**Kick-off: disinfection spraying service robot**

Cleaning contractors who look after clinics, schools and stations want a mobile robot that mists rooms with disinfectant on its own. Their cleaners will fill and start it, and their fitters must repair it on site with hand tools. We plan 200 a year.

**Work**
- Fog at least 1.5 litres an hour, in droplets under 40 microns, from both sides and at least 0.8 m above the floor.
- Carry at least 11 usable litres of dilute hydrogen peroxide or hypochlorous acid.
- Work 8 hours on a charge, fogging for 45% of that time.

**Moving**
- Turn on the spot within a 620 mm circle; stand no taller than 1,250 mm; weigh no more than 60 kg dry.
- Reach at least 1 m/s. Full, climb and hold on a 1-in-8 ramp and cross 8 mm sills.
- Find its way among people, glass doors and stairs.

**Safety**
- An emergency stop to ISO 13850 ends both travel and mist, within 0.8 m from top speed.
- A 40 N push at the top must not tip it over.
- Its state must be visible from every side. It is run from a touchscreen and gives spoken messages.
- Floors are mopped wet, and tanks get overfilled. No leak may reach the electronics.

**Given interface**
Customers keep our present charging dock. Its two sprung pins sit 56 mm above the floor and 56 mm apart, and it charges at 29.4 V.

**Money**
Aim for €6,000 in parts and labour, with at most €30,000 of tooling for the whole product.

**Means**
We have a general machine and fabrication shop with an assembly hall. Suppliers nearby offer casting, forging, moulding, extrusion, forming of metal and plastics, printing, coating, rubber goods and circuit boards.

The designer's answer:

**What the ramp and the shift demand**

1. **Design load.** I allow 54 kg dry and 13.6 kg of liquid, 67.6 kg in all. On a 1-in-8 ramp (7.1°) the slope takes 67.6 × 9.81 × sin 7.1° = 82 N. Rolling at 2% adds 13 N.

2. **Energy.** The dock's 29.4 V is seven lithium-ion cells at 4.2 V, which fixes a 25.9 V pack. I estimate a mean of 140 W. A 45 Ah pack holds 25.9 × 45 = 1,166 Wh, or 8.3 hours. It weighs 6.8 kg and lies low in the base.

**Keeping grip between rigid casters**

3. **Round base, two driven wheels, four casters.** This turns on the spot. Steered wheels would need two more drives and room to swing.

4. **Sprung drive wheels.** The caster rows lie 161 mm ahead of and behind the axle. At the ramp's foot a fixed drive wheel would hang 161 × tan 3.55° = 10 mm clear. Sprung casters would cure that but tilt the lidar's plane. So the casters are rigid, and each drive wheel slides 14 mm down and 13 mm up on two 12 mm shafts. Two springs of 74 N and about 3.6 kg of motor and carriage press each tyre down with 183 N. With 10 mm of droop about 119 N remains. At a friction of 0.5 both tyres then give 119 N against the 95 N needed.

5. **Hub motors.** Each wheel needs 95 × 0.0825 / 2 = 3.9 Nm; the motor gives 7 Nm rated. At 840°/s the 165 mm wheel runs at 1.2 m/s. A gearmotor in line with the wheel would run into the 160 mm wide battery. Spring-applied brakes hold 2 × 5 = 10 Nm against 82 × 0.0825 = 6.8 Nm.

6. **Floor plate.** It is 6 mm steel, 468 mm across. Steel puts weight low and takes M5 threads directly, so there are no loose nuts underneath.

**Making fog from a tank whose level falls**

7. **Ultrasonic discs.** Pressure nozzles need a compressor or high-pressure pump, and fine bores that clog. A bought atomiser with four discs is rated at 1.8 l/h for 90 W.

8. **A tray high in the tank.** The tank's level falls by some 320 mm, but the discs need a steady depth. A pump fills a small tray, whose overflow holes keep 26 mm over the discs. The atomiser hangs in that liquid, which cools it.

9. **Tank.** Inside it measures 219 × 201 mm, and the full mark is 321 mm above its floor: 14.1 litres before grooves, corners and fittings, about 13 of them usable. It is rotomoulded HDPE. Welding it from sheet would put seams along its edges. Wetted parts are mainly PP, EPDM and stainless steel 316.

10. **Outlets.** A 500 Pa blower carries the fog through a chamber, where big drops fall back, and into two tubes. These rise 22° and end 898 mm up, inside the base's outline.

**Keeping liquid away from electronics**

11. **A wall through the tower.** A steel bulkhead parts the tank behind from a dry cable channel in front. The tower's foot is a pan that drains to the floor through a pipe. The chassis has a closed roof, and cables cross it in two standpipes with different sockets. No cable runs outside.

12. **Lidar low down.** On the head it would look through fog. It sits in a slot under the roof and sees 210° to the front. Five ultrasonic sensors find glass, a depth camera and six infrared sensors look for drops, and a light ring is to show the state all round.

**Skins within the tooling budget**

13. **Formed plastic and folded steel.** An injection mould for a 500 mm shell would eat most of the €30,000. Shell and skirt are ABS formed into single-sided hollow tools, with 1° draft and trimmed openings. The tower is mainly 1.5 mm steel, laser cut, bent and welded, and needs no tool of its own. An extruded frame with panels would add joints that leak.

**Stopping**

14. **Two channels.** Each contact of the stop button drops one of two relays in series, which feed wheels and mist. At 1.4 m/s² the robot stops in 1.2² / 2.8 = 0.51 m, or about 0.7 m with delays.

**Making**
- Floor plate: laser cut; the four shaft seats are bored in one set-up, because they set the shafts' pitch.
- Carriages: milled aluminium, both bush seats in one set-up.
- Brackets, tower, head: laser cut and bent; the tower is powder coated after welding.
- Deck: spun aluminium. Light ring: formed opal acrylic.
- Skids: turned acetal.
- Lid, atomiser cap, nozzle block, tee: machined PP, which can be welded.
- Sensor bezels and air duct: printed resin, too few for a mould.
- Bought: motors with brakes, casters, bushes, shafts, battery, driver, computer, sensors, pump, blower, atomiser, screen.

**Assembly**
1. Fit casters, edge stays, shafts, carriages, springs and battery frames to the floor plate.
2. Add posts, skirt, charging contacts and skids, then the shelf with its electronics and the loom.
3. Lower the shell. Fit the motors from below and slide in the battery from behind.
4. Fit light ring and standpipes to the roof, lower it on, and add the deck.
5. Bolt the tower down with six M6 screws on two dowels, and mate its plugs.
6. Build up the tank and leak-test it, slide it in, and fit the top cover with nozzles and atomiser.
7. Hang the rear cover; fit the head, then the service panel.

**Service**
- The battery leaves through the rear hatch.
- A drive wheel drops out below once two screws and its leads are undone.
- The filler cap and four screws free the top cover, which lifts out with the atomiser.
- Motor leads have a slack loop for the carriage's travel.

**Check against the brief**
- Turning circle: met, 555 of 620 mm. The head's corners set it and overhang the 510 mm base, a trade for a screen within reach.
- Height: met, 1,134 of 1,250 mm.
- Dry mass: 54 kg estimated; to be weighed.
- Fog rate: 1.8 l/h rated; to be tested, as is droplet size. A tank filled to the mark stands deeper over the discs for its first half litre; if the fog falls short there, the mark must drop 13 mm.
- Outlet height, both sides: met, 0.89 m at the tips' lower edge against 0.8 m.
- Usable liquid: about 13 litres; to be measured.
- Eight hours: 8.3 calculated on an estimated load, without the pack's ageing or the charging diode's drop: a thin margin, so not shown. A larger pack or a lower load must be settled; to be tested. Unbroken fogging takes about 200 W and ends before six hours.
- Speed: met, 1.2 m/s against 1 m/s.
- Ramp: met by calculation at a friction of 0.5, also at its foot, which needs 95 / 238 = 0.40. Damp grip to be tested; if it is lower, the tyres need another tread.
- 8 mm sill: either pair of casters asks about 150 N; at a friction of 0.5 the tyres give 183 N. The drive wheels' own climb needs more, a friction of tan 25.4° = 0.48, or a run-up, still to be worked out. To be tested.
- Stopping: about 0.7 m; to be tested. If the driver fails, the brakes close only after 1.2 × 1.4 = 1.7 m, which misses 0.8 m; their 1.4 s delay must be cut. ISO 13850: to be assessed; the button's yellow background isn't in the model yet.
- 40 N push: on its casters alone it would tip forward at about 530 × 110 / 1,134 = 51 N, since leaning takes 31 mm off the 141 mm lever to the front casters; to be tested. Casters already lift from about 12 N sideways and 20 N lengthwise, and it can lean nearly 6° before the stops catch it. That is the price of sprung wheels between rigid casters. A sudden push gains swing over that lean and could carry it over the casters below 51 N: the 45 Nm of a 40 N push outweigh a mean of 27 Nm over the first 5.7° and bring 1.8 J, where 0.4 J would do. So two acetal skids in front and two behind sit under the skirt's rim, 15 mm above the floor. They reach 229 mm ahead of the axle and 231 mm behind it. The ramp's foot rises at most (231 − 141) / 8 = 11 mm beneath them, and a sill 8 mm. The push meets the front pair at a lean of about 10° with 1.4 J. There the weight holds 530 × 0.172 = 91 Nm against the push's 46 Nm, and going over would take about 6 J. A sudden 40 N push must still be tried from all sides.
- People, glass and stairs: to be tested. It must reverse slowly, since the rear sensors lead the casters by little.
- Visible state, touchscreen, speech: an all-round light ring, a 10.1 inch screen and a speaker are fitted. The computer has no line yet to switch the ring's blue light, so the power board needs a switched output for it; then the ring's signals and the messages must be programmed.
- Leaks and both liquids: to be tested. The overflow must be sized for the fastest filling, or liquid can reach the blower.
- Dock: contacts 56 mm up and 56 mm apart, 29.4 V, as given. They lie 8 mm inside the skirt's face; the pins' reach must be checked.
- Repair with hand tools: access is provided; to be tried by fitters. Lidar and suspension lie deepest: the tower must come off first.
- Large thin sheets have their edges broken by hand, so each needs inspection.
- Cost and tooling: not costed; both need quotes before release. Formed skins, folded steel and bought drives serve both.

design.py (build123d, millimetres) builds the pieces and their assembly, and ends with product, the parts list, where each made piece names the folder of its shop programs. Its other words: bodies: what moves as one, the first standing still; joins: how the copies of a body hold; joints: a tree, each at 0 in the pose drawn; stops: copies that meet at the end of a range; rolls: how it runs on the floor; springs: their two ends; cables: drawn only; order: each copy with the way it comes from, and how far; show: about six seconds of the product at work; along: threaded on before the wire is fixed; carries: the load of its use; yearly: how many are made in a year; spec: the ratings, loads, sizes and flows of such a product; drives: what moves each axis; tools: tool points with their payload. Part 1 of 5:

FILE: design.py
"""Disinfection spraying robot: a round two-wheel chassis under a folded-steel tower with an ultrasonic fogger."""
import math
from collections import Counter
from functools import cache

from build123d import *

# The front is -y. Azimuths run from the front toward +x. Most skin and tower pieces have their origin on the robot's axis, at the floor.


def sin(degrees): return math.sin(math.radians(degrees))
def cos(degrees): return math.cos(math.radians(degrees))
def tan(degrees): return math.tan(math.radians(degrees))
def grid(dx, dy, x=0, y=0): return [(x + i * dx / 2, y + j * dy / 2) for i in (-1, 1) for j in (-1, 1)]
def around(r, azimuths): return [(r * sin(a), -r * cos(a)) for a in azimuths]
def shifted(points, by): return [(x + by[0], y + by[1]) for x, y in points]
def swung(points, azimuths): return [(x * cos(a) - y * sin(a), x * sin(a) + y * cos(a)) for a in azimuths for x, y in points]


SIDES = (1, -1)
PITCH = {3: 0.5, 4: 0.7, 5: 0.8, 6: 1.0, 8: 1.25}
CLEAR = {3: 3.4, 4: 4.5, 5: 5.5, 6: 6.6, 8: 9.0}
CLINCH_HOLE, CLINCH_HOLE_M5, STANDOFF_HOLE, TAPPING_PILOT = 5.4, 6.4, 4.2, 2.3
LEAD_IN = 0.5
PLATE_CHAMFER, EDGE_BREAK = 0.3, 0.2  # on cut edges that a hand meets: milled on the thick plates, brushed at the bench on large thin blanks

# Shell, skirt and slot
SHELL_R, SHELL_TOP, SHELL_T, SHELL_EDGE, SHELL_MOUTH_R = 250, 260, 3, 6, 208
DRAFT = 1  # of the formed shell and skirt
SEAM_Z, SEAM_TILT, SEAM_GAP = 84, 7, 0.8
SKIRT_Z, SKIRT_R, SKIRT_T, SKIRT_EDGE, SKIRT_MOUTH_R = 29.8, 252, 3.2, 16, 208
SKIRT_SCREWS = around(220, (10, -10)) + around(226, (90, -90))
SKID, SKID_SEAT, SKID_BORE = (24, SKIRT_Z - 15, 2), 4, 10.5  # they end 15 mm over the floor; the ramp's foot takes 11 of these
OVAL_W, OVAL_H, OVAL_Z = 50, 25, 190
OVAL_AZIMUTHS = (0, -39, 39, -139, 139)  # the last two watch the way to the dock
BEZEL_W, BEZEL_H, BEZEL_BACK, BEZEL_RIM, SONAR_SCREW_PITCH = 64, 33, 238, 1.5, 54
INSERT_APEX, INSERT_KNEE, INSERT_TIP, INSERT_R = 197, (72, 249), (100, 261), 78
INSERT_W, INSERT_CHORD, INSERT_BACK, FIT_GAP = 184, 226, 236, 0.35
LENS_D, LENS_MOUTH, LENS_PITCH, LENS_Z, CAMERA_SCREW_PITCH = 9, 14, 27, 243, 88
CAMERA_TILT, CAMERA_SINK, CAMERA_BODY, CAMERA_EAR = 12, 13.5, (78, 20, 20), 10  # it looks down, and sees the floor from 0.3 m ahead
MICROPHONE_D, MICROPHONE_AT = 4, (-28, 229)
LINER_R, LINER_T, LINER_EDGE, ISLAND_R, ISLAND_FRONT, ISLAND_CORNER, ISLAND_DRAFT, ISLAND_RIM = 243, 1.8, 3, 208, 133, 30, 10, 14
SHELL_SCREWS = around(228, (60, -60, 120, -120))
HATCH, HATCH_Z, HATCH_COVER, HATCH_NUT, HATCH_SEAL = (190, 160, 8), 164, (244, 178, 1.5, 5), (6, 9, 1.4), (8, 2)
HATCH_AZIMUTH, HATCH_SCREW_ZS = 154, (130, 232)
SIDE_Y, SIDE_TOP, SIDE_SILL, SIDE_CORNER, SIDE_GAP, SIDE_INSET, SIDE_SCREW_AZIMUTH, SIDE_SCREW_Z = 147, 232, 24, 12, 0.6, 0.4, 120, 136
SIDE_NUT, SIDE_TONGUE, SIDE_TONGUE_AZIMUTH, SIDE_TONGUE_ZS = (6, 9, 0.8), (32, 20), 55.5, (166, 208)
CEILING_Z, CEILING_R, CEILING_T = 286.2, 244, 2
RING_R, RING_TOP, RING_T, RING_WALL, RING_EDGE, RING_DRAFT, RING_MOUTH_R = 254, 312, 2.8, 2.4, 9, 4, 214
RING_SEAL, LED_JOINT = (246, 254, 6), (-72, 6)
RING_Z = CEILING_Z + CEILING_T
RING_SCREWS = around(225, range(30, 360, 60))
TOP_Z, TOP_R, TOP_T = 316, 254.5, 6
DECK_R, DECK_T, DECK_APEX, DECK_SPHERE, DECK_EDGE, DECK_GAP, HEM_GAP = 248, 1.5, 360, 1150, 1.5, 0.5, 1
DECK_AZIMUTHS, LUG_W, LUG_L, LUG_T, LUG_PITCH, LUG_TAP = (0, 90, 180, 270), 32, 16, 8, 20, 8
LUG_R = DECK_R - DECK_T - 0.1
LUG_SCREWS = [(s * LUG_PITCH / 2, -LUG_R + LUG_L - 6) for s in SIDES]
DECK_SCREW_Z = TOP_Z + TOP_T + LUG_T / 2

# Chassis
PLATE_Z, PLATE_R, PLATE_T = SKIRT_Z + SKIRT_T, 234, 6
PLATE_TOP = PLATE_Z + PLATE_T
WHEEL_D, WHEEL_W, TRACK, AXLE_D, AXLE_FLATS = 165, 45, 380, 16, 13
AXLE_Z, WHEEL_SLOT, BRAKE_SLOT, BRAKE_SLOT_X, AXLE_SLOT, AXLE_SLOT_X = WHEEL_D / 2, (50, 170, 12.5), (30, 92, 5), 162, (50, 52, 5), 137
CASTER_R, CASTER_AZIMUTHS, CASTER_H, CASTER_D, CASTER_TRAIL, CASTER_WELL = 192, (-33, -147, 33, 147), 82, 65, 20, 110
CASTERS, CASTER_PLATE, CASTER_HOLES = around(CASTER_R, CASTER_AZIMUTHS), (66, 47, 2.5), grid(52, 34)
BRIDGE_SPAN, BRIDGE_L, BRIDGE_W, BRIDGE_T, BRIDGE_HOLES = 112, 154, 50, 3, grid(139, 28)
POSTS, POST_D, POST_TAP, POST_STUD, TOMMY_HOLE, POST_SEAL = grid(196, 156), 20, 16, 15, (6, 30), (8.7, 14, 1)
SHELF_Z, SHELF_R, SHELF_T, SONAR_NOTCH, NUT_NOTCH = 189, 247, 3, (72, 218), (14, 238)
SHELF_TOP = SHELF_Z + SHELF_T
HEM_AZIMUTHS, HEM_FOOT_R, HEM_FOOT_W, HEM_W, HEM_T, HEM_TOP = (0, -60, 60, -SIDE_SCREW_AZIMUTH, SIDE_SCREW_AZIMUTH), 212, 40, 28, 4, 146
HEM_SCREW_R, HEM_SCREW_PITCH = 222, 26
PROBE_D, PROBE_L, PROBE_HEAD, TAIL_SENSOR = 12, 32, (15, 3), (0, 176)
CLIFF_R, CLIFF_Z, CLIFF_TILT = 203, 56, 45  # at each hem stay a sensor looks out under the skirt, at the floor beyond the rim
CLIFF_BRACKET, CLIFF_BRACKET_TOP, CLIFF_SCREW_ZS = (22, 2, 12), 127, (106, 120)
BEAM_W, BEAM_FOOT_R, BEAM_PLATE_R, BEAM_SLOT, BEAM_SLOT_R = 12, 226, 213, (44, 22), 225
BATTERY, BATTERY_Y, BATTERY_Z, BATTERY_PLAY = (160, 230, 90), 78, 90, 0.2
BAY_T, BAY_SPAN, BAY_W, BAY_Y, BAY_SCREWS = 3, 94, 144, (-72, 130), grid(128, 160, 0, 24)
HOOP_SPAN, HOOP, HOOP_Y, HOOP_HOLES = BATTERY[0] + 2, (212, 50), 30, grid(196, 30)
BATTERY_PAD, PAD_SQUEEZE = (140, 46, 4), 1.2
HOOP_H = BATTERY_Z + BATTERY[2] + BATTERY_PAD[2] - PAD_SQUEEZE - PLATE_TOP
KEEPER, KEEPER_HOLES = (60, 32, 32), [(s * 18, -22) for s in SIDES]
KEEPER_FRONT, KEEPER_BACK = (BATTERY_Y - s * (BATTERY[1] / 2 + BATTERY_PLAY) for s in SIDES)
CHARGE_Y, CHARGE_BLOCK, CHARGE_Z, CHARGE_PITCH, CHARGE_SCREW_PITCH, CHARGE_WINDOW = 219, (80, 20, 32), 56, 56, 30, (80, 24)
CHARGE_TAP, CONTACT_D, CONTACT_HEAD, CONTACT_SHANK, CONTACT_THREAD = 15, 20, 14, 32, 14
SWITCH_D, SWITCH_Z, SWITCH_AZIMUTHS = 19, 232, OVAL_AZIMUTHS[3:]  # the main switch, and the one that frees the wheels for pushing

# Suspension: each wheel's carriage slides on two upright shafts, which take the motor's torque. They stand in bored seats of bottom plate and yoke
CARRIAGE_X, CARRIAGE_W, CARRIAGE_SADDLE, CARRIAGE_ROOT, EAR_W, DROOP, BUMP = 134, 28, -5, 6, 30, 14, 13
CAP_L, CAP_T, CAP_PITCH, CAP_TAP = 44, 10, 30, 16
SHAFT_D, SHAFT_FIT, SHAFT_L, SHAFT_PITCH, SHAFT_TAP, SHAFT_WAY, SHAFT_SEAT = 12, 0.02, 150, 90, 15, 14, 3  # g6 in H7
YOKE, YOKE_SCREW_PITCH, SHAFT_HEAD_WAY = (28, 120, 12), 40, 13
SHAFT_Z, YOKE_Z = PLATE_TOP - SHAFT_SEAT, SHELF_Z - YOKE[2]
YOKE_SEAT = SHAFT_Z + SHAFT_L - YOKE_Z
BUSH_D, BUSH_L, BUSH_SHOULDER, BUSH_PROUD = 21, 57, 3, 3  # LM12LUU
BUFFER_D, BUFFER_BORE, BUFFER_H = 20, 11.7, 5
CARRIAGE_BOTTOM = PLATE_TOP + BUFFER_H + DROOP - AXLE_Z
CARRIAGE_TOP = CARRIAGE_BOTTOM + BUSH_SHOULDER + BUSH_L - BUSH_PROUD
GUIDE_FLANGE, SPRING_Z = (28, 4), AXLE_Z + CARRIAGE_TOP
SPRING_D, SPRING_WIRE, SPRING_COILS, SPRING_FITTED, SPRING_FREE = 26.5, 2.5, 9, YOKE_Z - GUIDE_FLANGE[1] - SPRING_Z, 81
GUIDE_L = SPRING_FITTED - BUSH_PROUD - BUMP - BUFFER_H

# Electronics on the shelf: size, place and screw pattern
LIDAR_Y, LIDAR_Z, LIDAR_BODY, LIDAR_HEAD, LIDAR_HOLES = -171, 214, (60, 60, 45), (54, 25), grid(44, 44)
STAND_T, STAND_SPAN, STAND_L, STAND_W, STAND_HOLES = 2, 66, 108, 56, grid(94, 36)
UNITS = {"driver": ((150, 97, 31), (0, -86), grid(130, 70)), "computer": ((150, 100, 45), (0, 27), grid(120, 70)),
         "radio": ((60, 90, 24), (174, 0), grid(40, 70)), "imu": ((40, 44, 16), (-167, 0), grid(26, 30))}
SOCKETS = {  # in the top of each unit: x, y, length and width
    "driver": {"left motor": (60, 40, 22, 10), "right motor": (-60, 40, 22, 10), "control": (35, 40, 10, 8), "supply": (-8, 40, 16, 8), "bus": (14, 40, 12, 6)},
    "computer": {"tower": (-52, -40, 16, 13), "floor": (-30, -40, 16, 6), "lidar": (-6, -40, 16, 13), "bus": (14, -40, 12, 6), "rear floor": (30, -40, 16, 6), "camera": (47, -40, 13, 6),
                 "front sonars": (69, -24, 6, 10), "radio": (69, -7, 9, 14), "left sonar": (69, 12, 6, 10), "supply": (69, 30, 8, 9), "right sonar": (-69, -24, 6, 10), "imu": (-69, -8, 6, 13), "dock": (-69, 7, 6, 8),
                 "battery": (-69, 19, 6, 8), "board": (-69, 35, 7, 16)},
    "radio": {"supply": (0, 36, 10, 6), "data": (0, 20, 16, 13)}, "imu": {"data": (0, 0, 9, 5)}}
SOCKET_SINK = 6
MIST_BOARD_T, POWER_BOARD_T, BOARD_HOLE, BOARD_STANDOFF = 2, 1.2, 3.2, 10  # the power board's fuse holders latch under 1.5 mm at most
POWER_BOARD, POWER_CORNER, POWER_AT, POWER_HOLES = (184, 104), 5, (0, 139), [(x, y) for x in (-87, 87) for y in (47, 15, -47)] + grid(44, 94, -22) + [(2, 15)]
POWER_FUSES, FUSE_PEG = [(-58, 42), (-58, -30)], 2.4
POWER_PLUGS = {"battery": (-78, 34), "charge": (-84, -12), "drive": (-70, -44), "mist": (-27, -44), "switch": (13, 45), "stop": (-12, -44), "signals": (-4, -28),
               "screen": (68, -44), "light": (85, -28), "computer": (84, -8), "radio": (85, 30), "push": (15, -44), "control": (31, -44), "right brake": (42, -44), "left brake": (52, -44)}
MOTOR_WAY, BATTERY_WAY, CHARGE_WAY, CLIFF_WAY, REAR_WAY = (100, 0), (-116, 156), (-116, 108), (-114, -108), (132, 120)
SHELF_WAYS = [MOTOR_WAY, (-MOTOR_WAY[0], MOTOR_WAY[1]), BATTERY_WAY, CHARGE_WAY, CLIFF_WAY, REAR_WAY]
SHELF_GROMMET, WET_GROMMET = (26, 32, 38), (19, 25, 31)  # bore, hole and rim: each lead passes with its plug on

# Cables and drips pass the closed top plate in tubes
RISER_Y, RISER_PITCH, RISER_SLOT, RISER_D, RISER_BORE, RISER_L, RISER_STUD, RISER_TAP, RISER_RELIEF = -104, 44, (96, 24), 32, 18, 46, (25, 16), (20, 12), (22.7, 3)
RISERS, RISER_HOLE, FINE_PITCH = [(s * RISER_PITCH / 2, RISER_Y) for s in SIDES], RISER_D + 2, 1.5
DRIP_AT, DRIP_D, DRIP_WALL, DRIP_Z, DRIP_L, DRIP_HOLE, DRIP_GLAND_D, DRIP_CUFF = (101, 99), 10, 1, 30, 331, 12, 16, (22, 8, 1)

# Tower
WALL_T, TOWER_W, FRONT_Y, BACK_Y, FOOT_BACK_Y, SHOULDER_Z, CORNER_R = 1.5, 240, -150, 146, 197, 810, 3
JOINT_Y, JOINT_GAP, LEDGE_W, LEDGE_RELIEF = 10, 0.6, 22, 3
REAR_PLAY, REAR_PINS, REAR_PIN, REAR_NOTCH = 0.5, (30, 120), (5, 4), 1.2  # the rear cover's room, and the pins that it hangs on
REAR_TOP = SHOULDER_Z - REAR_NOTCH - 0.6
NECK_W, NECK_BACK_Y, SHOULDER_R, SHOULDER_SWEEP = 114, -75, 125, 60
NECK_Z = SHOULDER_Z + (SHOULDER_R + WALL_T) * sin(SHOULDER_SWEEP)
FLARE_Z, FLARE_ANGLE, FLARE_RADII = 446, 55, (80, 24)
PANEL_W, ARCH_Z, PANEL_GAP, PANEL_SCREW_R, PANEL_PITCH, FRAME_IN, FRAME_OUT = 142, 778, 0.8, 65, 129, 55, 87
PANEL_SCREWS = [(0, ARCH_Z + PANEL_SCREW_R)] + [(s * PANEL_SCREW_R, ARCH_Z - k * PANEL_PITCH) for s in SIDES for k in range(4)]
STOP_HOLE, STOP_D, STOP_TRAVEL = 22.3, 31, 4  # IEC 60947-5-1 panel hole
STRAP_Y, STRAP_W, STRAP_T, STRAP_ZS, THUMB_Y = (-94, 46), 16, 2, (801, 746, 691), 32
STRAP_JOGGLE = (-8, 6)  # it lifts the strap's end clear of the rear cover, whose thin side the thumb screw then draws up to it
GRIP_Y, GRIP_H, GRIP_Z, GRIP_DEPTH, GRIP_T, GRIP_FLANGE = (17, 113), 30, 775, 30, 2.5, 5
GRILLE_Y, GRILLE_ZS, GRILLE_HOLE, GRILLE_PITCH, GRILLE_RINGS = -100, (470, 577), 2.5, 5, 4  # they air the dry channel
VENT, VENT_PITCH, VENT_COUNT, VENT_Z = (4, 36), 10, 15, 778
SIGHT, SIGHT_Z, TICK, FULL_Z, TICK_PITCH, TICKS = (12, 180), 623, (26, 1.5), 695, 46, 4  # a tick for every two usable litres, from 13 down
COCK_WINDOW, COCK_WINDOW_Z = (80, 36, 10), 378
COVER_T, COVER_SCREWS = 3, grid(214, 50, 0, -32)
FOOT_Z, FOOT_T, FOOT_LIP, FOOT_BACK_LIP, FOOT_Y, FOOT_PLAY = 362, 3, 21, 15, (-145, 192), 0.1
FOOT_TOP = FOOT_Z + FOOT_T
PILLARS, PILLAR_D, PILLAR_TAP = [(s * 95, y) for s in SIDES for y in (-50, 35, 120)], 18, 13
DOWELS, DOWEL_D, DOWEL_L = [(s * 75, -108) for s in SIDES], 6, 9
MIST_BOARD, MIST_BOARD_Z, MIST_HOLES = (100, 120), 590, grid(90, 110)
MIST_PLUGS = {"supply": (10, -52), "bus": (-22, -52), "atomiser": (-30, 50), "pump": (-12, 52), "valve": (2, 52), "blower": (16, 52),
              "tank level": (30, 52), "tray level": (41, 34)}
WET_WAYS, SADDLES, SADDLE = [(-60, 772), (0, 772), (60, 772)], grid(160, 200, 0, 600), (16, 10)
CONVERTER, CONVERTER_Z, CONVERTER_EARS = (74, 50, 28), 484, [(s * 43, 0) for s in SIDES]

# Head
HEAD_W, HEAD_H, HEAD_SEAM, HEAD_GAP, HEAD_T, HEAD_TILT, HEAD_EDGE = 296, 198, 22, 0.6, 1.2, 30, (-235, 1035)
SCREEN_W, SCREEN_H, SCREEN_Y = 214, 134, -18
SCREEN_BODY, SEAL_T, SEAL_GAP, VESA = (240, 152, 24), 1.5, 1, 75
BAR_L, BAR_W, BAR_T, BAR_PITCH = 280, 16, 2, 264
HEAD_SCREWS, BOSS_D, HEAD_BOSS_L, BACK_T = grid(272, 172), 8, 38, 1.5
HEAD_BACK = HEAD_T + HEAD_BOSS_L + BACK_T
NECK_PLATE, NECK_PLATE_Y, NECK_SCREWS, NECK_WAY, NECK_WINDOW = (126, 100, 5), 19, grid(92, 56), (0, -3), (64, 24)
SCREEN_PLUGS = {"data": (-18, 14, 12), "bus": (0, 12, 8), "supply": (18, 10, 10)}  # x, width and thickness
SCREEN_PLUG_L = 28
SPEAKER, SPEAKER_AT, SPEAKER_HOLES = (70, 30, 12), (98, 66), grid(62, 22)
HEAD = Location((0, *HEAD_EDGE), (HEAD_TILT, 0, 0)) * Location((0, HEAD_H / 2, 0))

# Tank and fogger, placed from the tank's centre
TANK, TANK_Y, TANK_T, TANK_EDGE, TANK_CORNER, TANK_MOUTH = (226, 208, 368), 34, 3.5, 10, 16, (172, 152, 20)
RIB_ZS, RIB_W, RIB_RAMP, RIB_DEPTH = (123, 245), 20, 10, 3
TANK_PAD, TANK_PAD_T, PAD_MOUTH, PAD_HOLE, PAD_NOTCH = (222, 204), 5, (138, 138), 14, (17, 8)
TANK_Z = FOOT_TOP + TANK_PAD_T
DRAIN_Z, DRAIN_D, DRAIN_HOLE = 20, 13.16, 13.5  # G1/4 to ISO 228, and its clearance hole
SPILL_X, SPILL_Z, SPILL_D, SPILL_REACH, SPILL_SOCKET, STANDPIPE = -60, 25, 21, 16, (12, 24), (20, 2, 318)  # G1/2; the pipe's mouth lies 30 mm over the full mark and 27 under the blower
FLAT_SEAL_T, FLAT_SEAL_GAP = 2, 1.6
LID, LID_CORNER, GASKET_T, RIVNUT_HEAD, RIVNUT_D = (208, 188, 12), 10, 2, 1.6, 7
LID_SCREWS = grid(190, 170) + [(95, 0), (-95, 0)] + [(32, 85), (-32, 85)]
STAY_SCREWS, STAY_W, STAY_T, STAY_H, STAY_HOLE_H, STAY_SLOT = [(32, -85), (-32, -85)], 22, 3, 47, 35, 10  # a driver reaches their screws over the blower
LID_Z = TANK_Z + TANK[2] + RIVNUT_HEAD
LID_TOP = LID_Z + LID[2]
SOCKET_DEPTH, SOCKET_PLAY = 4, 0.4
OUTLET, OUTLET_D, OUTLET_BORE, STUB_L, STUB_WAIST, HOSE_BORE, HOSE_D, HOSE_L = (0, 4), 32, 26, 30, (30.6, 7, 24), 30, 36, 47
FOG_AT, FOG_BORE, FOG_PLAY, FOG_LEAD_IN, FOG_FLANGE, FOG_GROOVE, FOG_RING = (0, 18), 70, 0.3, 1, (80, 5), (66, 3.15), (65, 2.5)  # the atomiser hangs from a cap that plugs the lid
FOG_OUTLET, FOG_GLAND, FOG_GLAND_D, FOG_DROP = (OUTLET[0] - FOG_AT[0], OUTLET[1] - FOG_AT[1]), (0, 24), 12, 80
FILLER, FILLER_D, FILLER_BORE, FILLER_L, FILLER_PITCH, FILLER_THREAD, FILLER_CAP_D, FILLER_HOLE = (66, -52), 48, 40, 84, 2, 14, 54, 52
AIR_INLET, AIR_D, AIR_TURN, BLOWER_REACH, BLOWER = (-4, -48), 26, 90, 50, (60, 25)
BLOWER_SCREWS, DUCT_SCREWS = [(-25, 22), (25, 22)], [(-20, 0), (20, 0)]
DUCT_W, DUCT_T, DUCT_EAR, DUCT_FLANGE, PILOT_DEPTH = 32, 2, 3, (36, 27), 7.5
FOAM_T, FOAM_GAP, FOAM_RING_D = 3, 2, 32
DUCT_MOUTH = BLOWER_REACH - BLOWER[0] / 2 - FOAM_GAP
GLAND_AT, GLAND_D, TANK_FLOAT, TRAY_FLOAT, FLOAT_D = (66, 6), 20, (68, 48), (-51, 19), 8
BAFFLE, BAFFLE_AT, TONGUE_W, TONGUE_X = (80, 36, 3), (0, -24), 14, 28
TONGUE_SLOT, TONGUE_AT = (TONGUE_W + BAFFLE[2] + 0.6, BAFFLE[2] + 0.3), (BAFFLE_AT[0] + TONGUE_X, BAFFLE_AT[1])
TRAY_AT, TRAY_FLANGE, TRAY_CUP, TRAY_T, TRAY_DRAFT, TRAY_CORNER, TRAY_EDGE, TRAY_DROP = (-12, 18), (132, 108), (110, 86, 70), 2.2, 4, 14, 3, 40
TRAY_RIM_R, TRAY_SCREWS, TRAY_TAP, TRAY_DRILL, OVERFLOW_D, OVERFLOW_DROP = 7, grid(118, 94), 9, 10.2, 10, 12
ATOMISER, ATOMISER_TAP, DISC_D, DISC_PITCH, DISC_SINK = (64, 25), 10, 20, 28, 3
DISCS, ATOMISER_SCREWS = grid(DISC_PITCH, DISC_PITCH), [(s * 26, 0) for s in SIDES]
FEED_AT, VALVE_AT, PORT_D, PIPE_D, PIPE_WALL, PIPE_L = (-34, -19), (-34, 19), 12, 8, 1, 214
FEED_CAP, FEED_OUTLET = 22, 15
TRAY_Z = LID_Z - TRAY_DROP
TRAY_FLOOR = TRAY_Z - TRAY_CUP[2]

# Nozzle block and tubes
BLOCK_W, BLOCK_H, BLOCK_Y, BLOCK_TOP_Y, BLOCK_EDGE, BLOCK_LID_T = 74, 83, (-34, 59), -6, 4, 4
TEE_W, TEE_H, PORT, NOZZLE_RISE = 30, 42, (40, 19), 22
TEE_Y = BLOCK_Y[1] + TEE_W / 2
CHAMBER, CHAMBER_Y, BLOCK_FLOOR, PASSAGE_D, PASSAGE_Z, TEE_ROOM, TEE_DEPTH = (44, 54, 8), 27, 8, 24, 21, (46, 26, 5.5), 26
BLOCK_SCREWS, BLOCK_TAP = grid(58, 56, 0, 16), 10
BLOCK_Z = SHOULDER_Z + COVER_T
NOZZLE_L, NOZZLE_ROOT_D, NOZZLE_TIP_D, NOZZLE_GRIP = 176, 25, 13, 20
NOZZLE_THREAD, NOZZLE_PITCH, NOZZLE_STUD, NOZZLE_BORES, NOZZLE_STEP = 20, 1.5, 16, (12, 10), 92
SEAL_GROOVE, SEAL_BORE, SEAL_NECK = (17, 3.15), 20.3, 2  # the neck keeps the O-ring behind the lead-in
SEAL_LEAD_IN, SEAL_LEAD_ANGLE, SEAL_LEAD_EDGE = 1.5, 20, 0.3  # ISO 3601-2
SEAL_DEPTH = SEAL_NECK + SEAL_GROOVE[1]


def shell_r(z): return SHELL_R + (SHELL_TOP - z) * tan(DRAFT)
def deck_z(x, y): return DECK_APEX - DECK_SPHERE + math.sqrt(DECK_SPHERE ** 2 - x * x - y * y)
def hem_z(x, y): return deck_z(x, y) + HEM_GAP
def neck_top(y): return HEAD_EDGE[1] + (y - HEAD_EDGE[0]) * tan(HEAD_TILT) - (HEAD_BACK + NECK_PLATE[2]) / cos(HEAD_TILT)


# ---------------------------------------------------------------- sketches and features
SUB = Mode.SUBTRACT


def path(points, radii):
    """Lines through the points, with each inner corner rounded by its radius."""
    points, edges = [Vector(*p) for p in points], []
    last = points[0]
    for before, corner, after, r in zip(points, points[1:], points[2:], radii):
        a, b = (before - corner).normalized(), (after - corner).normalized()
        half = a.get_angle(b) / 2
        start, end = corner + a * (r / tan(half)), corner + b * (r / tan(half))
        edges.append(Edge.make_line(last, start))
        if r:
            edges.append(Edge.make_three_point_arc(start, corner + (a + b).normalized() * (r / sin(half) - r), end))
        last = end
    return edges + [Edge.make_line(last, points[-1])]


def outline(points, radii=None):
    """A closed outline whose first corner is sharp."""
    return Face(Wire(path([*points, points[0]], radii or [0] * len(points))))


def strip(points, t, radii):
    """The section of a bent sheet that lies t thick to the left of the points; the radii are the inside ones."""
    near = [Vector(*p) for p in points]
    lefts = [Vector(a.Y - b.Y, b.X - a.X).normalized() for a, b in zip(near, near[1:])]
    far = [near[0] + lefts[0] * t, *(p + (a + b) * (t / (1 + a.dot(b))) for p, a, b in zip(near[1:], lefts, lefts[1:])), near[-1] + lefts[-1] * t]
    outside = [a.cross(b).Z > 0 for a, b in zip(lefts, lefts[1:])]
    return Face(Wire(path(near, [r + t * o for r, o in zip(radii, outside)]) + [Edge.make_line(near[-1], far[-1])]
                     + path(far, [r + t * (not o) for r, o in zip(radii, outside)]) + [Edge.make_line(far[0], near[0])]))


def hat(span, length, height, t):
    """A hat section: its feet on 0, its top's underside at height."""
    return strip([(-length / 2, 0), (-span / 2, 0), (-span / 2, height), (span / 2, height), (span / 2, 0), (length / 2, 0)], t, [t] * 4)


def prism(face, start, end, plane=Plane.XY, mode=Mode.ADD):
    with BuildSketch(plane.offset(start)) as sketch:
        add(face)
    extrude(sketch.sketch, end - start, mode=mode)


def rods(points, d, start, end, plane=Plane.XY, mode=Mode.ADD):
    with BuildSketch(plane.offset(start)) as sketch:
        with Locations(*points):
            Circle(d / 2)
    extrude(sketch.sketch, end - start, mode=mode)


def holes(points, d, start, end, plane=Plane.XY):
    rods(points, d, start, end, plane, SUB)


def tapped(points, d, depth, plane):
    """Blind threads that go down from the plane, drilled three pitches deeper."""
    holes(points, d, 0, -depth, plane)
    holes(points, d - PITCH[d], 0, -depth - 3 * PITCH[d], plane)


def slab(w, h, start, end, at=(0, 0), r=0, plane=Plane.XY, mode=Mode.ADD):
    with BuildSketch(plane.offset(start)) as sketch:
        with Locations(at):
            if 2 * r == min(w, h):
                SlotOverall(max(w, h), 2 * r, rotation=90 * (h > w))
            elif r:
                RectangleRounded(w, h, r)
            else:
                Rectangle(w, h)
    extrude(sketch.sketch, end - start, mode=mode)


def hexagon(flats, start, end, mode=Mode.ADD):
    with BuildSketch(Plane.XY.offset(start)) as sketch:
        RegularPolygon(flats / 2, 6, major_radius=False)
    extrude(sketch.sketch, end - start, mode=mode)


def turned(face, mode=Mode.ADD):
    """Revolves a section drawn as (radius, z) about Z."""
    with BuildSketch(Plane.XZ) as sketch:
        add(face)
    revolve(sketch.sketch, Axis.Z, mode=mode)


def break_edges(sheet, t, size, but=()):
    """Breaks the cut edges of a sheet on both sides, except at screw holes and bend reliefs. Size 0 leaves it as the laser cuts it."""
    if size:
        skins = [f for f in sheet.faces() if 2 * f.area / sum(e.length for e in f.edges()) > t]
        rims = Counter(e for f in skins for e in f.edges())
        screw_hole = lambda e: e.is_closed and 3 <= e.length / math.pi <= CLEAR[6]
        chamfer([e for e, count in rims.items() if count == 1 and e.length > 5 and not screw_hole(e) and e not in but], size)


O = [(0, 0)]
UNDER = Plane((0, 0, 0), (1, 0, 0), (0, 0, -1))
SEAM = Plane.XY.offset(SEAM_Z).rotated((SEAM_TILT, 0, 0))


def radial(azimuth, z=0):
    """A plane through the robot's axis whose normal points outward at this azimuth."""
    return Plane((0, 0, z), (cos(azimuth), sin(azimuth), 0), (sin(azimuth), -cos(azimuth), 0))


def on_shell(azimuth, z):
    """A plane that touches the shell's outer face."""
    return Plane(radial(azimuth, z).offset(shell_r(z)).location * Rot(-DRAFT, 0, 0))


# ---------------------------------------------------------------- skin of the base
SHELL_FOOT = SEAM_Z - (SHELL_R + 10) * tan(SEAM_TILT) - 2
SKIRT_TOP = SEAM_Z + (SHELL_R + 10) * tan(SEAM_TILT) + 2


def shell_section(inset):
    """The half section of what the shell's outer face (inset 0) or inner face encloses."""
    top = SHELL_TOP - inset
    return outline([(0, SHELL_FOOT), (shell_r(SHELL_FOOT) - inset, SHELL_FOOT), (shell_r(top) - inset, top), (0, top)], [0, SHELL_EDGE - inset, 0])


def skirt_section(inset):
    floor = SKIRT_Z + inset
    return outline([(0, floor), (SKIRT_R + inset * tan(DRAFT) - inset, floor), (SKIRT_R + (SKIRT_TOP - SKIRT_Z) * tan(DRAFT) - inset, SKIRT_TOP), (0, SKIRT_TOP)], [SKIRT_EDGE - inset, 0, 0])


def insert_outline(raised=0):
    half = [(x, z + raised) for x, z in (INSERT_KNEE, INSERT_TIP, (INSERT_TIP[0], SHELL_TOP + 10))]
    return outline([half[2], *((-x, z) for x, z in half[::-1]), (0, INSERT_APEX + raised), *half[:2]], [0, 0, 40, INSERT_R, 40, 0])


def floor_openings(start, end):
    """Ways for the drive wheels and the swing of the casters."""
    for s in SIDES:
        slab(*WHEEL_SLOT[:2], start, end, (s * TRACK / 2, 0), WHEEL_SLOT[2], mode=SUB)
    holes(CASTERS, CASTER_WELL, start, end)


def side_outline(inset=0):
    """The opening at each wheel, seen from the side; its sill follows the seam."""
    y, top, r = SIDE_Y - inset, SIDE_TOP - inset, SIDE_CORNER - inset
    sill = lambda y: SEAM_Z + SIDE_SILL + inset + y * tan(SEAM_TILT)
    return outline([(0, top), (-y, top), (-y, sill(-y)), (y, sill(y)), (y, top)], [r] * 4)


HATCH_NUTS = [on_shell(s * HATCH_AZIMUTH, z).location for s in SIDES for z in HATCH_SCREW_ZS]


@cache
def make_shell():
    with BuildPart() as shell:
        turned(shell_section(0))
        turned(shell_section(SHELL_T), SUB)
        split(bisect_by=SEAM.offset(SEAM_GAP / 2), keep=Keep.TOP)
        holes(O, 2 * SHELL_MOUTH_R, SHELL_TOP, SHELL_TOP - SHELL_T)
        holes(SHELL_SCREWS, CLEAR[4], SHELL_TOP, SHELL_TOP - SHELL_T)
        for azimuth in OVAL_AZIMUTHS:
            slab(OVAL_W, OVAL_H, BEZEL_BACK, RING_R + 5, r=OVAL_H / 2, plane=radial(azimuth, OVAL_Z), mode=SUB)
        prism(insert_outline(), INSERT_CHORD, RING_R + 5, Plane.XZ, SUB)
        prism(side_outline(), -RING_R - 5, RING_R + 5, Plane.YZ, SUB)
        for azimuth in SWITCH_AZIMUTHS:
            holes(O, SWITCH_D + 0.5, BEZEL_BACK, RING_R + 5, radial(azimuth, SWITCH_Z))
        slab(*HATCH[:2], INSERT_CHORD, RING_R + 5, r=HATCH[2], plane=radial(180, HATCH_Z), mode=SUB)
        for at in HATCH_NUTS:
            holes(O, HATCH_NUT[0], -SHELL_T - 2, 2, Plane(at))
    return shell.part


def rolled(r, t, azimuth, half, bottom, top):
    """A sheet rolled about the robot's axis to this inner radius, half an angle to each side of the azimuth."""
    with BuildSketch(Plane.XY.offset(bottom)) as section:
        with BuildLine():
            arcs = [ThreePointArc(*around(radius, (azimuth - half, azimuth, azimuth + half))) for radius in (r, r + t)]
            for end in (0, 1):
                Line(arcs[0] @ end, arcs[1] @ end)
        make_face()
    extrude(section.sketch, top - bottom, (0, 0, 1))


def leaning(azimuth, z, r, screw_azimuth):
    """Tips a rolled cover about its middle, so that it follows the shell's draft where it is screwed on."""
    pivot = radial(azimuth, z).offset(r).location
    return pivot * Rot(-DRAFT / cos(screw_azimuth - azimuth), 0, 0) * pivot.inverse()


def on_cover(cover, nut):
    """Azimuth and height at which a nut's axis meets a cover, before that is tipped."""
    x, y, z = (cover.inverse() * nut).position
    return math.degrees(math.atan2(x, -y)) % 360, z


HATCH_R = shell_r(HATCH_Z) + HATCH_NUT[2] + 0.03
HATCH_PLACE = leaning(180, HATCH_Z, HATCH_R, HATCH_AZIMUTH)
HATCH_HOLES = [on_cover(HATCH_PLACE, at) for at in HATCH_NUTS]


@cache
def make_hatch_cover():
    """Rolled to the shell; behind it lie the battery, the fuses, the power board and the plugs."""
    length, h, t, corner = HATCH_COVER
    with BuildPart() as cover:
        rolled(HATCH_R, t, 180, math.degrees(length / 2 / HATCH_R), HATCH_Z - h / 2, HATCH_Z + h / 2)
        fillet(cover.edges().sort_by(SortBy.LENGTH)[:4], corner)
        for azimuth, z in HATCH_HOLES:
            holes(O, CLEAR[5], HATCH_R - 1, HATCH_R + t + 1, radial(azimuth, z))
        break_edges(cover, t, EDGE_BREAK)
    return cover.part


@cache
def make_hatch_seal():
    """It runs over the hatch and down both sides to the seam; the foot is left open to drain."""
    (w, t), top = HATCH_SEAL, HATCH_Z + HATCH[1] / 2 + 0.5
    inner, foot = math.asin((HATCH[0] / 2 + 2) / HATCH_R), SEAM_Z + SHELL_R * tan(SEAM_TILT)
    with BuildPart() as opening:
        rolled(HATCH_R - 2 * t, 3 * t, 180, math.degrees(inner), foot, top)
    with BuildPart() as seal:
        rolled(HATCH_R - t, t, 180, math.degrees(inner + w / HATCH_R), foot, top + w)
        add(opening.part, mode=SUB)
    return seal.part


SIDE_R = shell_r(SIDE_SCREW_Z) - SIDE_INSET - SHELL_T
SIDE_PLACES = [leaning(s * 90, SIDE_SCREW_Z, SIDE_R, s * 90) for s in SIDES]
SIDE_SEAT = SIDE_R - 0.03
SIDE_NUTS = [radial(s * SIDE_SCREW_AZIMUTH, SIDE_SCREW_Z).offset(SIDE_SEAT - SIDE_NUT[2]).location for s in SIDES]
SIDE_HOLE = on_cover(SIDE_PLACES[0], SIDE_NUTS[0])


def side_face():
    """The outer face of the left side cover."""
    with BuildPart() as drum:
        rolled(SIDE_R, SHELL_T, 90, 45, SHELL_FOOT, SHELL_TOP)
        prism(side_outline(SIDE_GAP), 0, RING_R + 5, Plane(SIDE_PLACES[0].inverse() * Plane.YZ.location), Mode.INTERSECT)
    return drum.faces().sort_by(SortBy.AREA)[-2:].sort_by(Axis.X)[-1]


@cache
def make_left_side_cover():
    """It lies flush in the shell: two tongues hook behind its front edge, and a screw holds its rear."""
    with BuildPart() as cover:
        thicken(side_face(), -SHELL_T)
        holes(O, CLEAR[4], SIDE_R - 1, RING_R, radial(*SIDE_HOLE))
    return cover.part


@cache
def make_right_side_cover():
    with BuildPart() as cover:
        add(make_left_side_cover().mirror(Plane.YZ))
    return cover.part


@cache
def make_cover_tongue():
    length, h = SIDE_TONGUE
    with BuildPart() as tongue:
        rolled(SIDE_R - SHELL_T, SHELL_T, 0, math.degrees(length / 2 / SIDE_R), -h / 2, h / 2)
    return tongue.part


@cache
def make_skirt():
    with BuildPart() as skirt:
        turned(skirt_section(0))
        turned(skirt_section(SKIRT_T), SUB)
        split(bisect_by=SEAM.offset(-SEAM_GAP / 2), keep=Keep.BOTTOM)
        holes(O, 2 * SKIRT_MOUTH_R, SKIRT_Z, PLATE_Z)
        floor_openings(SKIRT_Z, SKIRT_Z + SKIRT_EDGE)
        holes(SKIRT_SCREWS + CHARGE_SCREWS, CLEAR[5], SKIRT_Z, PLATE_Z)
        for azimuth in HEM_AZIMUTHS:
            slab(*BEAM_SLOT, SKIRT_Z, SKIRT_Z + SKIRT_EDGE, (0, -BEAM_SLOT_R), BEAM_SLOT[1] / 2, Plane.XY.rotated((0, 0, azimuth)), SUB)
        slab(*CHARGE_WINDOW, BEZEL_BACK, RING_R + 5, r=CHARGE_WINDOW[1] / 2, plane=radial(180, CHARGE_Z), mode=SUB)
        slab(*HATCH[:2], INSERT_CHORD, RING_R + 5, r=HATCH[2], plane=radial(180, HATCH_Z), mode=SUB)
    return skirt.part


@cache
def make_skid():
    """Two in front and two behind catch the robot when a push tips it over its casters. Z points down from the skirt."""
    d, h, edge = SKID
    with BuildPart() as skid:
        turned(outline([(0, 0), (d / 2, 0), (d / 2, h), (0, h)], [0, edge, 0]))
        holes(O, CLEAR[5], 0, h)
        holes(O, SKID_BORE, SKID_SEAT, h)
    return skid.part


CAMERA = radial(0, LENS_Z).offset(shell_r(LENS_Z)).location * Rot(CAMERA_TILT, 0, 0) * Pos(0, 0, -CAMERA_SINK)


@cache
def make_sensor_insert():
    with BuildPart() as room:
        turned(shell_section(SHELL_T))
        split(bisect_by=Plane.XZ.offset(INSERT_BACK), keep=Keep.BOTTOM)
    with BuildPart() as insert:
        turned(shell_section(0))
        prism(insert_outline(FIT_GAP), INSERT_CHORD, RING_R + 5, Plane.XZ, Mode.INTERSECT)
        slab(INSERT_W, 2 * RING_R + 10, 0, SHELL_TOP + 1, mode=Mode.INTERSECT)
        add(room.part, mode=SUB)
        slab(CAMERA_SCREW_PITCH + CAMERA_EAR, CAMERA_EAR + 1, 0, -CAMERA_SINK, plane=Plane(CAMERA), mode=SUB)
        for x in (-LENS_PITCH, 0, LENS_PITCH):
            face = CAMERA_SINK - shell_r(LENS_Z) + math.sqrt(shell_r(LENS_Z) ** 2 - x * x)
            with Locations(CAMERA * Pos(x, 0, face + 2)):
                CounterSinkHole(LENS_D / 2, LENS_MOUTH / 2 + 2 * tan(30), face + 2, 60)
        holes([MICROPHONE_AT], MICROPHONE_D, INSERT_BACK, RING_R, Plane.XZ)
        holes([(s * CAMERA_SCREW_PITCH / 2, 0) for s in SIDES], TAPPING_PILOT, 0, PILOT_DEPTH, Plane(CAMERA))
    return insert.part


@cache
def make_sensor_bezel():
    face = radial(0, OVAL_Z)
    with BuildPart() as backing:
        turned(shell_section(SHELL_T))
        slab(BEZEL_W, BEZEL_H, BEZEL_BACK, RING_R, r=BEZEL_H / 2, plane=face, mode=Mode.INTERSECT)
    with BuildPart() as bezel:
        turned(shell_section(0))
        slab(OVAL_W - 2 * FIT_GAP, OVAL_H - 2 * FIT_GAP, BEZEL_BACK, RING_R, r=(OVAL_H - 2 * FIT_GAP) / 2, plane=face, mode=Mode.INTERSECT)
        add(backing.part)
        slab(OVAL_W - 2 * BEZEL_RIM, OVAL_H - 2 * BEZEL_RIM, BEZEL_BACK, RING_R, r=OVAL_H / 2 - BEZEL_RIM, plane=face, mode=SUB)
        holes([(s * SONAR_SCREW_PITCH / 2, 0) for s in SIDES], TAPPING_PILOT, BEZEL_BACK, BEZEL_BACK + PILOT_DEPTH, face)
    return bezel.part


def island_plan(inset):
    """The black core of the slot: round, and cut back in front so that the lidar sees 210 degrees."""
    with BuildSketch() as plan:
        Circle(ISLAND_R - inset)
        with Locations((0, inset - ISLAND_FRONT)):
            Rectangle(2 * ISLAND_R, ISLAND_R, align=(Align.CENTER, Align.MAX), mode=SUB)
        fillet([v for v in plan.vertices() if v.Y < -1], ISLAND_CORNER - inset)
    return plan.sketch


ISLAND_H = CEILING_Z - SHELL_TOP - 0.5


def liner_body(inset, brim_r=LINER_R):
    """What lies under the liner's upper face (inset 0) or lower face."""
    with BuildPart() as body:
        brim, top = LINER_T - inset, ISLAND_H - inset
        rods(O, 2 * brim_r, brim - 10, brim)
        wall = inset / cos(ISLAND_DRAFT)
        loft([Pos(0, 0, z) * island_plan(wall + z * tan(ISLAND_DRAFT)).face() for z in (brim, top)], ruled=True)
        fillet([e for e in body.edges().filter_by_position(Axis.Z, brim - 0.01, brim + 0.01) if (e @ 0).length < ISLAND_R + 1], LINER_EDGE + inset)
        fillet(body.edges().group_by(Axis.Z)[-1], LINER_EDGE + LINER_T - inset)
    return body.part


@cache
def make_slot_liner():
    with BuildPart() as liner:
        add(liner_body(0))
        add(liner_body(LINER_T, LINER_R + 1), mode=SUB)
        prism(island_plan(ISLAND_RIM), ISLAND_H - LINER_T - 1, ISLAND_H, mode=SUB)
        holes([(0, LIDAR_Y)], LIDAR_HEAD[0] + 3, 0, LINER_T)
        holes(SHELL_SCREWS, CLEAR[4], 0, LINER_T)
    return liner.part


@cache
def make_slot_ceiling():
    with BuildPart() as ceiling:
        rods(O, 2 * CEILING_R, 0, CEILING_T)
        holes(POSTS, POST_D + 2, 0, CEILING_T)
        holes(RING_SCREWS, CLEAR[4], 0, CEILING_T)
        slab(*RISER_SLOT, 0, CEILING_T, (0, RISER_Y), RISER_SLOT[1] / 2, mode=SUB)
        holes([DRIP_AT], DRIP_HOLE, 0, CEILING_T)
    return ceiling.part


RING_H = RING_TOP - RING_Z


def ring_section(floor=0, wall=0, height=RING_H):
    r = lambda z: RING_R - wall - (RING_H - z) * tan(RING_DRAFT)
    return outline([(0, floor), (r(floor), floor), (r(height), height), (0, height)], [RING_EDGE - floor, 0, 0])


@cache
def make_light_ring():
    with BuildPart() as ring:
        turned(ring_section())
        turned(ring_section(RING_T, RING_WALL), SUB)
        holes(O, 2 * RING_MOUTH_R, 0, RING_T)
        holes(RING_SCREWS, CLEAR[4], 0, RING_T)
    return ring.part


def deck_section(inset):
    r, hem = DECK_R - inset, TOP_Z + TOP_T + DECK_GAP
    height = lambda x: DECK_APEX - DECK_SPHERE + math.sqrt((DECK_SPHERE - inset) ** 2 - x * x)
    with BuildSketch() as section:
        with BuildLine():
            Polyline((0, height(0)), (0, hem), (r, hem), (r, height(r)))
            ThreePointArc((r, height(r)), (r / 2, height(r / 2)), (0, height(0)))
        make_face()
        fillet(section.vertices().group_by(Axis.X)[-1].sort_by(Axis.Y)[-1], DECK_EDGE + DECK_T - inset)
    return section.sketch


@cache
def make_deck():
    with BuildPart() as deck:
        turned(deck_section(0))
        turned(deck_section(DECK_T), SUB)
        holes(PILLARS + DOWELS, PILLAR_D + 2, TOP_Z, FOOT_Z)
        holes(RISERS, RISER_HOLE, TOP_Z, FOOT_Z)
        holes([DRIP_AT], DRIP_HOLE, TOP_Z, FOOT_Z)
        for azimuth in DECK_AZIMUTHS:
            holes(O, CLEAR[3], LUG_R - 1, DECK_R + 1, radial(azimuth, DECK_SCREW_Z))
    return deck.part


@cache
def make_deck_lug():
    with BuildPart() as lug:
        slab(LUG_W, 2 * LUG_L, 0, LUG_T, (0, -LUG_R), 3)
        rods(O, 2 * LUG_R, 0, LUG_T, mode=Mode.INTERSECT)
        holes(LUG_SCREWS, CLEAR[3], 0, LUG_T)
        tapped(O, 3, LUG_TAP, radial(0, LUG_T / 2).offset(LUG_R))
    return lug.part


LUG_TAPS = swung(LUG_SCREWS, DECK_AZIMUTHS)


@cache
def make_top_plate():
    """The roof of the chassis: it overhangs the light ring, and a seal, a gland or a screw with thread sealant closes each of its holes."""
    with BuildPart() as plate:
        rods(O, 2 * TOP_R, 0, TOP_T)
        holes(RISERS, RISER_STUD[0] + 0.5, 0, TOP_T)
        holes([DRIP_AT], DRIP_GLAND_D, 0, TOP_T)
        holes(POSTS, CLEAR[8], 0, TOP_T)
        holes(PILLARS + DOWELS, CLEAR[6], 0, TOP_T)
        holes(RING_SCREWS, 4, 0, TOP_T)
        holes(LUG_TAPS, 3, 0, TOP_T)
    return plate.part


# ---------------------------------------------------------------- chassis
CHARGE_SCREWS = [(s * CHARGE_SCREW_PITCH / 2, CHARGE_Y) for s in SIDES]
BRIDGE_SCREWS = swung(shifted(BRIDGE_HOLES, (0, -CASTER_R)), CASTER_AZIMUTHS)
HEM_HOLES = [(s * HEM_SCREW_PITCH / 2, -HEM_SCREW_R) for s in SIDES]
HEM_SCREWS, HOOP_SCREWS = swung(HEM_HOLES, HEM_AZIMUTHS), shifted(HOOP_HOLES, (0, HOOP_Y))
EARS, YOKE_TAPS = ([(0, s * pitch / 2) for s in SIDES] for pitch in (SHAFT_PITCH, YOKE_SCREW_PITCH))

SHAFTS, YOKE_SCREWS = ([p for s in SIDES for p in shifted(points, (s * CARRIAGE_X, 0))] for points in (EARS, YOKE_TAPS))
PLATE_TAPS = BRIDGE_SCREWS + BAY_SCREWS + HOOP_SCREWS + SKIRT_SCREWS + HEM_SCREWS
UNIT_SCREWS = [p for _, at, pattern in UNITS.values() for p in shifted(pattern, at)]
FRONT_KEEPER_SCREWS, BACK_KEEPER_SCREWS = shifted(KEEPER_HOLES, (0, KEEPER_FRONT)), shifted(swung(KEEPER_HOLES, [180]), (0, KEEPER_BACK))


@cache
def make_bottom_plate():
    """Each drive wheel drops out through its slot, with brake, axle and cap."""
    with BuildPart() as plate:
        rods(O, 2 * PLATE_R, 0, PLATE_T)
        floor_openings(0, PLATE_T)
        for s in SIDES:
            for (*size, r), x in ((BRAKE_SLOT, BRAKE_SLOT_X), (AXLE_SLOT, AXLE_SLOT_X)):
                slab(*size, 0, PLATE_T, (s * x, 0), r, mode=SUB)
        for azimuth in HEM_AZIMUTHS:
            slab(BEAM_W, 2 * (PLATE_R - BEAM_PLATE_R), 0, PLATE_T, (0, -PLATE_R), BEAM_W / 2, Plane.XY.rotated((0, 0, azimuth)), SUB)
        slab(DRIP_D + 0.5, 2 * DRIP_D + 0.5, 0, PLATE_T, (DRIP_AT[0], DRIP_AT[1] + DRIP_D / 2), (DRIP_D + 0.5) / 2, mode=SUB)
        holes(POSTS, CLEAR[8], 0, PLATE_T)
        holes(SHAFTS, CLEAR[6], 0, PLATE_T)
        with Locations(Plane.XY.offset(PLATE_T)), Locations(*SHAFTS):
            CounterSinkHole(SHAFT_D / 2, SHAFT_D / 2 + LEAD_IN, SHAFT_SEAT, 90)
        holes(CHARGE_SCREWS, CLEAR[5], 0, PLATE_T)
        holes([TAIL_SENSOR], PROBE_D + 0.5, 0, PLATE_T)
        holes(PLATE_TAPS, 5, 0, PLATE_T)
    return plate.part


HEM_R = SIDE_SEAT - SIDE_NUT[2]


@cache
def make_hem_stay():
    """It stands behind the seam of shell and skirt, and leads a knock on them into the bottom plate."""
    bend = HEM_R - 2 * HEM_T
    with BuildPart() as stay:
        prism(strip([(-HEM_R, HEM_TOP - PLATE_TOP), (-HEM_R, 0), (-HEM_FOOT_R, 0)], HEM_T, [HEM_T]), -HEM_W / 2, HEM_W / 2, Plane.YZ)
        slab(HEM_FOOT_W, bend - HEM_T - HEM_FOOT_R, 0, HEM_T, (0, (HEM_T - bend - HEM_FOOT_R) / 2), 3)
        holes(HEM_HOLES, CLEAR[5], 0, HEM_T)
        slab(BEAM_W, 2 * (BEAM_FOOT_R - HEM_FOOT_R), 0, HEM_T, (0, -HEM_FOOT_R), BEAM_W / 2, mode=SUB)
        holes([(0, z - PLATE_TOP) for z in CLIFF_SCREW_ZS], 4, bend, HEM_R, Plane.XZ)
        holes([(0, SIDE_SCREW_Z - PLATE_TOP)], SIDE_NUT[0], bend, HEM_R, Plane.XZ)
    return stay.part


BRACKET_R = HEM_R - HEM_T
CLIFF = Plane((0, -CLIFF_R, CLIFF_Z), (1, 0, 0), (0, -sin(CLIFF_TILT), -cos(CLIFF_TILT)))
CLIFF_SCREWS = [(0, z) for z in CLIFF_SCREW_ZS]


@cache
def make_cliff_bracket():
    w, t, beyond = CLIFF_BRACKET
    knee, end = CLIFF_Z + (BRACKET_R - CLIFF_R) * tan(CLIFF_TILT), (beyond * cos(CLIFF_TILT) - CLIFF_R, CLIFF_Z - beyond * sin(CLIFF_TILT))
    with BuildPart() as bracket:
        prism(strip([(-BRACKET_R, CLIFF_BRACKET_TOP), (-BRACKET_R, knee), end], t, [t]), -w / 2, w / 2, Plane.YZ)
        holes(CLIFF_SCREWS, CLEAR[4], BRACKET_R - t, BRACKET_R, Plane.XZ)
        holes(O, PROBE_D + 0.5, -t, 0, CLIFF)
    return bracket.part


@cache
def make_caster_bridge():
    height = CASTER_H - PLATE_TOP
    with BuildPart() as bridge:
        prism(hat(BRIDGE_SPAN, BRIDGE_L, height, BRIDGE_T), -BRIDGE_W / 2, BRIDGE_W / 2, Plane.XZ)
        slab(BRIDGE_L, BRIDGE_W, 0, height + BRIDGE_T, r=5, mode=Mode.INTERSECT)
        holes(BRIDGE_HOLES, CLEAR[5], 0, BRIDGE_T)
        holes(CASTER_HOLES, CLINCH_HOLE_M5, height, height + BRIDGE_T)
    return bridge.part


def carriage_outline():
    """The carriage seen along the axle: a saddle between two ears, open downward."""
    near, far = (SHAFT_PITCH - EAR_W) / 2, (SHAFT_PITCH + EAR_W) / 2
    half = [(far, CARRIAGE_TOP), (far, CARRIAGE_BOTTOM), (near, CARRIAGE_BOTTOM), (near, CARRIAGE_SADDLE)]
    return outline([*half, *((-y, z) for y, z in half[::-1])], [0, 0, CARRIAGE_ROOT, CARRIAGE_ROOT, 0, 0, 0])


CAP_SCREWS = [(0, s * CAP_PITCH / 2) for s in SIDES]


@cache
def make_wheel_carriage():
    with BuildPart() as carriage:
        prism(carriage_outline(), -CARRIAGE_W / 2, CARRIAGE_W / 2, Plane.YZ)
        slab(CARRIAGE_W, AXLE_D + 0.1, CARRIAGE_SADDLE, AXLE_FLATS / 2, mode=SUB)
        tapped(CAP_SCREWS, 6, CAP_TAP, UNDER.offset(-CARRIAGE_SADDLE))
        holes(EARS, SHAFT_WAY, CARRIAGE_BOTTOM, CARRIAGE_TOP)
        with Locations(Plane.XY.offset(CARRIAGE_TOP)), Locations(*EARS):
            CounterSinkHole(BUSH_D / 2, BUSH_D / 2 + LEAD_IN, BUSH_L - BUSH_PROUD, 90)
    return carriage.part


@cache
def make_axle_cap():
    with BuildPart() as cap:
        slab(CARRIAGE_W, CAP_L, 0, CAP_T, r=4)
        holes(CAP_SCREWS, CLEAR[6], 0, CAP_T)
    return cap.part


@cache
def make_shaft_yoke():
    """It keeps the tops of two shafts at the carriage's pitch, and the springs captive when the shelf is off."""
    w, length, t = YOKE
    with BuildPart() as yoke:
        slab(w, length, 0, t)
        with Locations(UNDER), Locations(*EARS):
            CounterSinkHole(SHAFT_D / 2, SHAFT_D / 2 + LEAD_IN, YOKE_SEAT, 90)
        holes(EARS, CLEAR[6], 0, t)
        holes(YOKE_TAPS, 5, 0, t)
    return yoke.part


RELIEF = (6.2, 2.5)  # under the shoulder of an M8 stud


def stud_points(z, length):
    """An M8 stud with its relief and chamfer, rising from the shoulder at z."""
    return [(RELIEF[0] / 2, z), (RELIEF[0] / 2, z + RELIEF[1]), (4, z + RELIEF[1]), (4, z + length - 1), (3, z + length), (0, z + length)]


GUIDE_BORE = SHAFT_D + 0.2


@cache
def make_spring_guide():
    with BuildPart() as guide:
        turned(outline([(0, GUIDE_FLANGE[1]), (0, -GUIDE_L), (BUFFER_D / 2 - LEAD_IN, -GUIDE_L), (BUFFER_D / 2, LEAD_IN - GUIDE_L), (BUFFER_D / 2, 0), (GUIDE_FLANGE[0] / 2, 0), (GUIDE_FLANGE[0] / 2, GUIDE_FLANGE[1])]))
        holes(O, GUIDE_BORE, -GUIDE_L, GUIDE_FLANGE[1])
    return guide.part


@cache
def make_wheel_spring():
    with BuildPart() as spring:
        rods(O, SPRING_D, 0, SPRING_FITTED)
        holes(O, SPRING_D - 2 * SPRING_WIRE, 0, SPRING_FITTED)
    return spring.part


LOWER_POST_L, UPPER_POST_L, PILLAR_L = SHELF_Z - PLATE_TOP, TOP_Z - SHELF_TOP, FOOT_Z - TOP_Z - TOP_T


def post_points(d, length):
    return [(0, 0), (d / 2 - LEAD_IN, 0), (d / 2, LEAD_IN), (d / 2, length - LEAD_IN), (d / 2 - LEAD_IN, length)]
